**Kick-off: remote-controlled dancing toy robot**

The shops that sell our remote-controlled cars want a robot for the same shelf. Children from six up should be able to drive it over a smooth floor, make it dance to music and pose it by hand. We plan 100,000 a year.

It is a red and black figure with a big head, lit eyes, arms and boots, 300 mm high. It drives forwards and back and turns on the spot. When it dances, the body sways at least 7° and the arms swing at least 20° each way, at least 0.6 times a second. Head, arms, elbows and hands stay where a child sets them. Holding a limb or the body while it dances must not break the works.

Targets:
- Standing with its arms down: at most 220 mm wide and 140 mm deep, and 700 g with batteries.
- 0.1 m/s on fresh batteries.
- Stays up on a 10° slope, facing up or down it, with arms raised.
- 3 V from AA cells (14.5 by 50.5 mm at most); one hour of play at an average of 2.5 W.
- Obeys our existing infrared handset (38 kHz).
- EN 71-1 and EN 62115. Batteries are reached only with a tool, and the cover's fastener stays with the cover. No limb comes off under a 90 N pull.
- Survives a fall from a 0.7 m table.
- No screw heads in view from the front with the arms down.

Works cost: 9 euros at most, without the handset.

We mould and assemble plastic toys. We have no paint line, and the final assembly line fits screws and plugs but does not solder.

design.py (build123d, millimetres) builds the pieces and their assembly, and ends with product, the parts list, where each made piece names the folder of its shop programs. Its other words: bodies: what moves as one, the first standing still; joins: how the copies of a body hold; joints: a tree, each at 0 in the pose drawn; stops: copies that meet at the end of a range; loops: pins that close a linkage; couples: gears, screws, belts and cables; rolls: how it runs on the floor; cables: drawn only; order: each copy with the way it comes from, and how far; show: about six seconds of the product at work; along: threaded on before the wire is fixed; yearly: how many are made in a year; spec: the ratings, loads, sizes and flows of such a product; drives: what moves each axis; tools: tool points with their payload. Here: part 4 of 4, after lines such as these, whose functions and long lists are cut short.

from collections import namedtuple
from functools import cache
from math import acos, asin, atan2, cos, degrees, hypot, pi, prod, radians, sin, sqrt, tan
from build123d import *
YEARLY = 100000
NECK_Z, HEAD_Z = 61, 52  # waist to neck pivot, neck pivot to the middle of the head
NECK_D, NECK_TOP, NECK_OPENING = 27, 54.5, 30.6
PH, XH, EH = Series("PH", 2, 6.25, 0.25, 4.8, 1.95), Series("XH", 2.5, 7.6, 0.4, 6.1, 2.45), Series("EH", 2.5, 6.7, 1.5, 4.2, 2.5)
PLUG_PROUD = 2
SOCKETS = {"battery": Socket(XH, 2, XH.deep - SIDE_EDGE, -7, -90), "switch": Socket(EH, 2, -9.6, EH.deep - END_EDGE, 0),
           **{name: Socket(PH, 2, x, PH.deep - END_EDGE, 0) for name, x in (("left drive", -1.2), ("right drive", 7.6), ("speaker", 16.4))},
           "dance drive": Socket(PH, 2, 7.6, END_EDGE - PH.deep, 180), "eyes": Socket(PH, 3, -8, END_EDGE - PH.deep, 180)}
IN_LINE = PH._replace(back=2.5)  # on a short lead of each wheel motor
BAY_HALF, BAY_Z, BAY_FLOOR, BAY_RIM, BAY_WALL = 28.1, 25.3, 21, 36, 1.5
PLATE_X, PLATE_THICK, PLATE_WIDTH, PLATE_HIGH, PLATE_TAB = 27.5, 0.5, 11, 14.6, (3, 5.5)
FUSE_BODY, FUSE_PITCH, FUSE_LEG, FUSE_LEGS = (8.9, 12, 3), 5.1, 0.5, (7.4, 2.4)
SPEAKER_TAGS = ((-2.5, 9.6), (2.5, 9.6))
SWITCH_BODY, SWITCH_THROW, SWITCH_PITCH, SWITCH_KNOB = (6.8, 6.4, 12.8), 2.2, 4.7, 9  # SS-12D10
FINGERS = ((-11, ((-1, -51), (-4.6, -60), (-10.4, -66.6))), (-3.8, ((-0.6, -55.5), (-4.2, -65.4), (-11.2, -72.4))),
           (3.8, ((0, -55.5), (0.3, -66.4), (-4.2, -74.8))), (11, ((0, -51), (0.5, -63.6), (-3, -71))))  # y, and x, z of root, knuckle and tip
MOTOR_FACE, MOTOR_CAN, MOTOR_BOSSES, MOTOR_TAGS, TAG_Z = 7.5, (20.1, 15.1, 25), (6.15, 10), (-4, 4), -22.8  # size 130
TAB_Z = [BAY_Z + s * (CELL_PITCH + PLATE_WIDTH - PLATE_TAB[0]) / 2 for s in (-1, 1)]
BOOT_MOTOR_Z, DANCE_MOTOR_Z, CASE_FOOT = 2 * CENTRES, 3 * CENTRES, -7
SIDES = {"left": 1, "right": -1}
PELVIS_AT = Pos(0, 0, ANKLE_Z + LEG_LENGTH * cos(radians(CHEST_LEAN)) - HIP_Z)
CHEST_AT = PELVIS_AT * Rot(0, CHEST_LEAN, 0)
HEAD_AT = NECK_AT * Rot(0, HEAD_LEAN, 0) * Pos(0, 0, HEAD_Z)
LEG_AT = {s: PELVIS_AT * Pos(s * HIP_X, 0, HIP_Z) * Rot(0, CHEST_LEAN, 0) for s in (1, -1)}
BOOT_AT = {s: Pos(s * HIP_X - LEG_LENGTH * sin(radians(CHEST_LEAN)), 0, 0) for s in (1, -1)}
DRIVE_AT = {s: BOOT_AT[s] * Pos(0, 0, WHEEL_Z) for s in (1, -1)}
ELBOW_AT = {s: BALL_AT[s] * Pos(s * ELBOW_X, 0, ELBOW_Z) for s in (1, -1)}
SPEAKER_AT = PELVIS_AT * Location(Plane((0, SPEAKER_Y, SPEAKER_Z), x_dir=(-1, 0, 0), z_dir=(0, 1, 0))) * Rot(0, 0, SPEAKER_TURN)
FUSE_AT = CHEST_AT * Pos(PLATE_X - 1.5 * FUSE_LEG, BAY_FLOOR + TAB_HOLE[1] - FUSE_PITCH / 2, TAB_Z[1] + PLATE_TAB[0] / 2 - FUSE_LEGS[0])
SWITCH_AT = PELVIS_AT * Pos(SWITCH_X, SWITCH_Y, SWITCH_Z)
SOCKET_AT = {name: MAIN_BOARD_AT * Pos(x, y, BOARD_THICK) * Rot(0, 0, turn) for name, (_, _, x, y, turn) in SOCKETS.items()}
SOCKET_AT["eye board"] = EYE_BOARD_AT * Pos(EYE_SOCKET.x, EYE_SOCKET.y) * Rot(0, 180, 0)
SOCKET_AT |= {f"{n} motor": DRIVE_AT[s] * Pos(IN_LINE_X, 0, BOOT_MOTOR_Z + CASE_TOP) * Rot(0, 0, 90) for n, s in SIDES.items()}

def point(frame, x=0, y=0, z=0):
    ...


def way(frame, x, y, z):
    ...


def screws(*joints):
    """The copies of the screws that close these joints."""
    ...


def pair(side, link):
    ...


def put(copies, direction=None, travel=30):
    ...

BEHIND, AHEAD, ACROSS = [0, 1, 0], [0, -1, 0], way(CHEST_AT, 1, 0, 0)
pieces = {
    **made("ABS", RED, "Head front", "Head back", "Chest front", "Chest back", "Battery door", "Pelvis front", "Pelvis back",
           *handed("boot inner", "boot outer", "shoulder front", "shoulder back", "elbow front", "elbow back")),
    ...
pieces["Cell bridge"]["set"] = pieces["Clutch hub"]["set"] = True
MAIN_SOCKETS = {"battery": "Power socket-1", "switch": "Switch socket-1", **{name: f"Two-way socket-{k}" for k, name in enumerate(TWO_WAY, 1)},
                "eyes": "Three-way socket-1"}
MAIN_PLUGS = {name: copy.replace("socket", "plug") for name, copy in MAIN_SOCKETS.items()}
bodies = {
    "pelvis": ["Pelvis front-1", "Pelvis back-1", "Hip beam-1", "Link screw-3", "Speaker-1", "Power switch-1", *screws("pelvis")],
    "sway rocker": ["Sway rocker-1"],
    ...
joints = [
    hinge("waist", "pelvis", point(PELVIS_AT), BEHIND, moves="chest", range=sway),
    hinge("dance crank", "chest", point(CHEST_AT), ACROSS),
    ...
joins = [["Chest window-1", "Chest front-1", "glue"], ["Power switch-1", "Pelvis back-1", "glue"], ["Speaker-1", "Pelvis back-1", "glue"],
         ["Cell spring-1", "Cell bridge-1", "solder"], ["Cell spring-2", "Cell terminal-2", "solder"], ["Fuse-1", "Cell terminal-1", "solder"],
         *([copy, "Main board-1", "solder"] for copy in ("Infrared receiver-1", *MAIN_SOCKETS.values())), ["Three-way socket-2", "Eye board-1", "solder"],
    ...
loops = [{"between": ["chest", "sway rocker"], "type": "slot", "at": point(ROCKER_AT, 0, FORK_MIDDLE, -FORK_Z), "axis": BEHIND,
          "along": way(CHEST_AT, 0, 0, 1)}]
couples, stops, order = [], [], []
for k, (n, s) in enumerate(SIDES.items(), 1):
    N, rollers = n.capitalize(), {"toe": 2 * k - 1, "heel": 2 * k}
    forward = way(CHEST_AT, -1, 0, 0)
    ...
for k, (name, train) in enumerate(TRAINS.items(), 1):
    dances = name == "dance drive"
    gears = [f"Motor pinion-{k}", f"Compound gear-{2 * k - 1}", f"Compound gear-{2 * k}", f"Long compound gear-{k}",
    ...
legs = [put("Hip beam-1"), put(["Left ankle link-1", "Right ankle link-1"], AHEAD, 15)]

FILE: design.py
for n in SIDES:
    legs += [put(pair(n, "leg")[1], BEHIND), put(pair(n, "leg")[0], AHEAD), put(screws(f"{n} leg"), BEHIND, 20)]
legs += [put("Sway rocker-1", BEHIND, 15), put("Link screw-3", BEHIND, 15)]
legs += [{"put": [pair(n, "boot")[0]], "path": [[-s * 10.85, 0, 0], [0, 0, -30]]} for n, s in SIDES.items()]
for k, (n, s) in enumerate(SIDES.items(), 1):
    out, outward = [s, 0, 0], way(CHEST_AT, s, 0, 0)
    legs += [put(f"@{n} drive", out, 50), put([f"Roller pin-{2 * k - 1}", f"Roller pin-{2 * k}"], out),
             put([f"Roller-{2 * k - 1}", f"Roller-{2 * k}"], out),
             put(pair(n, "boot")[1], out, 40), put(screws(f"{n} boot"), out, 35)]
    order += [
        {"group": f"{n} rocker", "steps": [put(f"{n.capitalize()} shoulder shaft-1"), put(f"Arm link-{k}", way(CHEST_AT, -s, 0, 0), 10),
                                           put(f"Link screw-{k}", way(CHEST_AT, -s, 0, 0), 10), put(f"Shoulder friction ring-{k}", outward, 10)]},
        {"group": f"{n} hand", "steps": [put(f"{n.capitalize()} hand-1"), put(f"Wrist plug-{k}", way(CHEST_AT, 0, 0, 1), 10)]},
        {"group": f"{n} arm", "steps": [
            put(pair(n, "upper arm")[1]), put(f"Elbow friction ring-{k}", outward, 5), put(pair(n, "elbow")[1], BEHIND),
            put(pair(n, "elbow")[0], AHEAD), put(screws(f"{n} elbow"), BEHIND, 20),
            put(pair(n, "upper arm")[0], AHEAD), put(screws(f"{n} upper arm"), BEHIND, 20),
            put(pair(n, "forearm")[0], AHEAD), put(f"@{n} hand", BEHIND, 40), put(pair(n, "forearm")[1], BEHIND),
            put(screws(f"{n} forearm"), BEHIND, 25),
            put(pair(n, "shoulder")[0], AHEAD), put(f"@{n} rocker", BEHIND, 40), put(pair(n, "shoulder")[1], BEHIND),
            put(screws(f"{n} shoulder"), BEHIND, 25)]}]
# Cells, switch, speaker, motors and eyes each come with their own lead and plug. The leads of the wheel motors are laid into the legs before
# these are closed, and all are plugged into the main board while the front is still open
order += [
    {"group": "legs", "steps": legs},
    {"group": "works", "steps": [put("@dance drive"), *(put(f"@{n} arm", way(CHEST_AT, s, 0, 0)) for n, s in SIDES.items()),
                                 *(put(f"Crank ball-{k}", way(CHEST_AT, s, 0, 0), 8) for k, s in enumerate(SIDES.values(), 1))]},
    {"group": "eye lamp",
     "steps": [put("Eye board-1"), put("Three-way socket-2", BEHIND, 10), put("Three-way plug-2", way(SOCKET_AT["eye board"], 0, -1, 0), 10)]},
    {"group": "head", "steps": [
        put("Head front-1"), put("Visor-1", BEHIND, 80), put("Eye lens-1", BEHIND, 80), put("Light baffle-1", BEHIND, 80),
        put(screws("baffle"), BEHIND, 50), put("@eye lamp", BEHIND, 50), put(screws("eye board"), BEHIND, 50), put(["Ear-1", "Ear-2"], BEHIND, 60),
        put("Neck post-1", BEHIND, 40), put("Neck friction ring-1", BEHIND, 20), put("Head back-1", BEHIND, 70),
        put([*screws("head"), "Neck screw-1"], BEHIND, 70)]},
    {"group": "bridge contact", "steps": [put("Cell bridge-1"), put("Cell spring-1", ACROSS, 10)]},
    {"group": "minus contact", "steps": [put("Cell terminal-2"), put("Cell spring-2", way(CHEST_AT, -1, 0, 0), 10)]},
    {"group": "back", "steps": [put("Chest back-1"), put("Door insert-1", BEHIND, 10), put("@bridge contact", BEHIND), put("@minus contact", BEHIND),
                                put("Cell terminal-1", BEHIND), put("Fuse-1", AHEAD)]},
    {"group": "controller", "steps": [put("Main board-1"), put("Infrared receiver-1", AHEAD, 10), put(list(MAIN_SOCKETS.values()), BEHIND, 10)]},
    {"group": "front", "steps": [put("Chest front-1"), put("Chest window-1", BEHIND, 45)]},
    put("Pelvis back-1"), put(["Power switch-1", "Switch slider-1"], AHEAD, 35), put("Speaker-1", AHEAD), put("@back", BEHIND, 50),
    put("@legs", AHEAD, 80), put("@works", AHEAD, 60), put(screws("gearbox"), AHEAD, 40), put("@head", AHEAD, 110),
    put("@controller", AHEAD, 20), put(screws("main board"), AHEAD, 20),
    *({"put": [copy], "path": [[round(6.5 * v, 3) for v in way(SOCKET_AT[name], 0, -1, 0)], [0, -20, 0]]} for name, copy in MAIN_PLUGS.items()),
    put("Pelvis front-1", AHEAD, 40), put(screws("pelvis"), BEHIND, 35),
    put("@front", AHEAD, 50), put(screws("chest"), BEHIND, 45), put(["Cell-1", "Cell-2"], BEHIND),
    {"put": ["Battery door-1"], "path": [[round(4 * v, 3) for v in ACROSS], [0, 20, 0]]}, put("Door screw-1", BEHIND, 15)]


def leads(d, colours, *route):
    """Leads side by side. Each place on the route is a body, its frame, the middle of the bundle, and the step from one lead to the next."""
    cores = []
    for k, colour in enumerate(colours):
        places = [Vector(point(frame, *(Vector(middle) + Vector(step) * (k - (len(colours) - 1) / 2)))) for _, frame, middle, step in route]
        chords = [b - a for a, b in zip(places, places[1:])]
        headings = [a / a.dot(a) + b / b.dot(b) for a, b in zip([chords[0], *chords], [*chords, chords[-1]])]
        through = [[body, [round(v, 2) for v in place], [round(v, 3) for v in heading.normalized()]]
                   for (body, *_), place, heading in zip(route, places, headings)]
        cores.append({"d": d, "finish": f"{colour} plastic", "through": through})
    return cores


def run(body, frame, step, *middles):
    return [(body, frame, middle, step) for middle in middles]


def out_of(name, body="chest", order=1, pin=0, turn=0):
    """The first stretch of the leads that leave a plug; they may turn away from the board."""
    _, pitch, deep, _, high, _ = SOCKETS[name].series if name in SOCKETS else PH
    angles = map(radians, (0, 6, *range(30, turn + 1, 30)))
    return run(body, SOCKET_AT[name], (order * pitch, 0, 0),
               *((pin * pitch / 2, -deep - PLUG_PROUD - LEAD_BEND * sin(a), high / 2 + LEAD_BEND * (1 - cos(a))) for a in angles))


# Cell rail: two AA cells, 3 V, about 1 A in play, 1.8 A with all motors at their rating and 2.7 A for the moment in which all three start.
# Plus runs from its terminal through the resettable fuse to J1 (JST XH), and from there through the slide switch on J7 (JST EH); both 3 A, AWG 24.
# Wheel motors (0.56 A rated, 1.3 A stalled on the cells): bridges U2 and U3 (DRV8837, 1.8 A), J2 and J3, a pair of AWG 26 each through
# waist, hip and ankle to a socket on the gear case. Dance motor: bridge U4, J4, a pair of AWG 26.
# Each bridge has a shunt of 0.1 ohm that the controller reads: a motor that draws over 0.7 A for half a second is switched off.
# Logic rail: step-up converter U6, 3.3 V, 120 mA, for the controller U1, the bridges' logic, the infrared receiver U5 on the same board,
# the voice chip U7 (speaker: J5, a pair of AWG 28 through the waist) and the eye lamps (blue and red, 20 mA a colour: two outputs of U1,
# J6, three leads of AWG 28 through the neck).
# A dab of hot-melt over each solder tag relieves its lead
CELL_LEAD, POWER_LEAD, SIGNAL_LEAD, LEAD_BEND, ALONE = 1.1, 0.9, 0.8, 3.4, (0, 0, 0)
TAG_X, TAG_TOP, TAG_STEP = MOTOR_FACE + TAG_Z + 0.2, MOTOR_CAN[1] / 2 + 2.4, MOTOR_TAGS[1] - MOTOR_TAGS[0]
TAB_X, TAB_Y = PLATE_X + PLATE_THICK / 2, BAY_FLOOR - PLATE_TAB[1]
SWITCH_TAG_Y = -SWITCH_BODY[1] - 2.4

cables = [
    *leads(CELL_LEAD, ["red"], *out_of("battery", pin=-1, turn=90),
           *run("chest", CHEST_AT, ALONE, (30.9, -10.6, 14.8), (30, -5.4, 12.7), (29.6, 0, 12.3), (28.5, 5.2, 14.2), (27.2, 7.8, 19.4), (26.7, 8, 26),
                (26.4, 9, 30.2)),
           *run("chest", FUSE_AT, ALONE, (-FUSE_LEG, -FUSE_PITCH / 2 - FUSE_LEG / 2, FUSE_LEGS[1] - 0.6))),
    *leads(CELL_LEAD, ["black"], *out_of("battery", pin=1, turn=90),
           *run("chest", CHEST_AT, ALONE, (31.1, -10.6, 12.2), (30.8, -5.4, 11), (30.4, 0, 10.7), (29.8, 8, 11.8), (TAB_X, TAB_Y, TAB_Z[0]))),
    *leads(CELL_LEAD, ["red", "red"], *out_of("switch"), *run("chest", CHEST_AT, (-2, 0, 0), (10.4, -18.6, -2.5)),
           ("pelvis", PELVIS_AT, (13, -14.4, -10), (-1.3, -0.4, -0.6)), ("pelvis", PELVIS_AT, (15.6, -5.6, -12.8), (-0.6, 0, -1.4)),
           *run("pelvis", SWITCH_AT, (0, 0, -SWITCH_PITCH), (-0.4, SWITCH_TAG_Y - 3, SWITCH_PITCH / 2), (0, SWITCH_TAG_Y, SWITCH_PITCH / 2))),
    *leads(POWER_LEAD, ["red", "black"], *out_of("dance drive", turn=90), *run("chest", CHEST_AT, (1.6, 0, 0), (-7.8, -10, 42.5)),
           ("chest", CHEST_AT, (-8.6, -4.6, 42.1), (2, 3.4, 0)),
           *run("chest", CHEST_AT, (0, TAG_STEP, 0), (-11.4, -0.6, 41.8), (TAG_X, 0, DANCE_MOTOR_Z + TAG_TOP))),
    *leads(SIGNAL_LEAD, ["yellow", "white"], *out_of("speaker"), *run("chest", CHEST_AT, (-1.2, 0, 0), (-15.8, -18.8, -3)),
           *run("pelvis", PELVIS_AT, (-1.2, 0, 0.4), (-14, -13.4, -11.2), (-11.4, -1, -13.2)),
           ("pelvis", SPEAKER_AT, (1.8, SPEAKER_TAGS[0][1], -7.4), (3, 0, 0)), ("pelvis", SPEAKER_AT, (0, SPEAKER_TAGS[0][1], -3.4), (5, 0, 0))),
    *leads(SIGNAL_LEAD, ["blue", "red", "black"], *out_of("eyes", turn=90),
           *run("chest", CHEST_AT, (0.9, 0, 0), (8, -9.6, 42.9), (8.2, -2.8, 45), (8.4, 0, 50.4), (8.6, 0.2, NECK_TOP + 0.6)),
           *run("head", HEAD_AT, (1, 0, 0), (10, 0.5, -HEAD_Z), (14, 0, -43), (21, -5, -33), (17, -15, -17), (10.4, -20.8, -3)),
           *out_of("eye board", "head", -1)[::-1])]
for n, s in SIDES.items():
    plug_x = -SOCKETS[f"{n} drive"].x
    cables += leads(
        POWER_LEAD, ["red", "black"], *out_of(f"{n} drive"), *run("chest", CHEST_AT, (-1.3, 0, 0), (plug_x + s * 0.6, -19.2, -3)),
        *run("pelvis", PELVIS_AT, (-1.1, 0, 0), (plug_x / 2 + s * 5.5, -17, -13), (s * 11, -10, -18.5)),
        ("pelvis", PELVIS_AT, (s * 14.5, -4.4, -20.4), (-0.6, s * 0.9, 0)),
        *run(f"{n} leg", LEG_AT[s], (0, s * 1.1, 0), *((s * x, y, z) for x, y, z in (
            (-12, -2.9, 2.8), (-7, -2.9, 3.5), (-3.6, -2.8, 5.9), (1.2, -2.6, 6.9), (5.6, -2.2, 4.1), (6.9, -0.8, -1), (5.4, 1.4, -6.4), (3.2, 2.4, -12),
            (2.2, 2.4, -20), (1.6, 2.4, -31), (1.2, 2.4, -42)))),
        *run(f"{n} boot", BOOT_AT[s], (0, s * 1.6, 0), (3, 1.2, 53)), *out_of(f"{n} motor", f"{n} boot", s, turn=90)[::-1])
    cables += leads(
        POWER_LEAD, ["red", "black"], *run(f"{n} boot", SOCKET_AT[f"{n} motor"], (s * PH.pitch, 0, 0), (0, IN_LINE.back, PH.high / 2)),
        *run(f"{n} boot", DRIVE_AT[s], (0, s * TAG_STEP, 0), (TAG_X, 0, BOOT_MOTOR_Z + TAG_TOP + 0.4)))

arms_up = {"left shoulder clutch": 70, "right shoulder clutch": 70, "left elbow": 50, "right elbow": 50, "left wrist": 80, "right wrist": -80}
show = [{"light": True, "seconds": 0.3},
        {"move": {"roll": 110, "dance crank": 360}, "seconds": 1.6, "steady": True},
        {"move": {**arms_up, "neck": -13}, "seconds": 1.2},
        {"move": {"roll": 0, "dance crank": 720, "neck": 5}, "seconds": 1.7, "steady": True},
        {"move": dict.fromkeys([*arms_up, "neck"], 0), "seconds": 1.2}]

# Each motor gives 0.74 mN m at 9700 rpm and 3.5 at stall on a stiff 3 V; a mesh passes 0.92 of it.
# On the cells the voltage sags, and the stall is 0.17 N m at a wheel and 0.31 at the crank gear, whose clutch passes 0.15.
drives = [*({"joint": f"{n} wheel", "by": [f"Motor-{k}", f"Motor shaft-{k}"], "rated": 0.055, "peak": 0.26, "speed": 550}
            for k, n in enumerate(SIDES, 1)),
          {"joint": "dance crank", "by": ["Motor-3", "Motor shaft-3"], "rated": 0.1, "peak": 0.15, "speed": 260}]

product = {
    "name": "Remote-controlled dancing toy robot",
    "yearly": YEARLY,
    "pieces": pieces,
    "bodies": bodies,
    "joins": joins,
    "joints": joints,
    "stops": stops,
    "loops": loops,
    "couples": couples,
    "drives": drives,
    "tools": [{"on": f"{n.capitalize()} hand-1", "at": point(ELBOW_AT[s], 0, FINGERS[2][0], FINGERS[2][1][1][1]), "payload_kg": 0}
              for n, s in SIDES.items()],
    # The rollers stand a little clear of the floor: those of the toes or those of the heels touch, not all four
    "rolls": {"along": AHEAD, "wheels": [["left wheel", "Tyre-1"], ["right wheel", "Tyre-2"], ["left toe roller", "Roller-1"],
                                         ["left heel roller", "Roller-2"], ["right toe roller", "Roller-3"], ["right heel roller", "Roller-4"]]},
    "cables": cables,
    "order": order,
    "show": show,
    "spec": {"size": [192, 122, 300], "grams": 600, "volts": 3, "watts": 2.5, "run_hours": 1}}
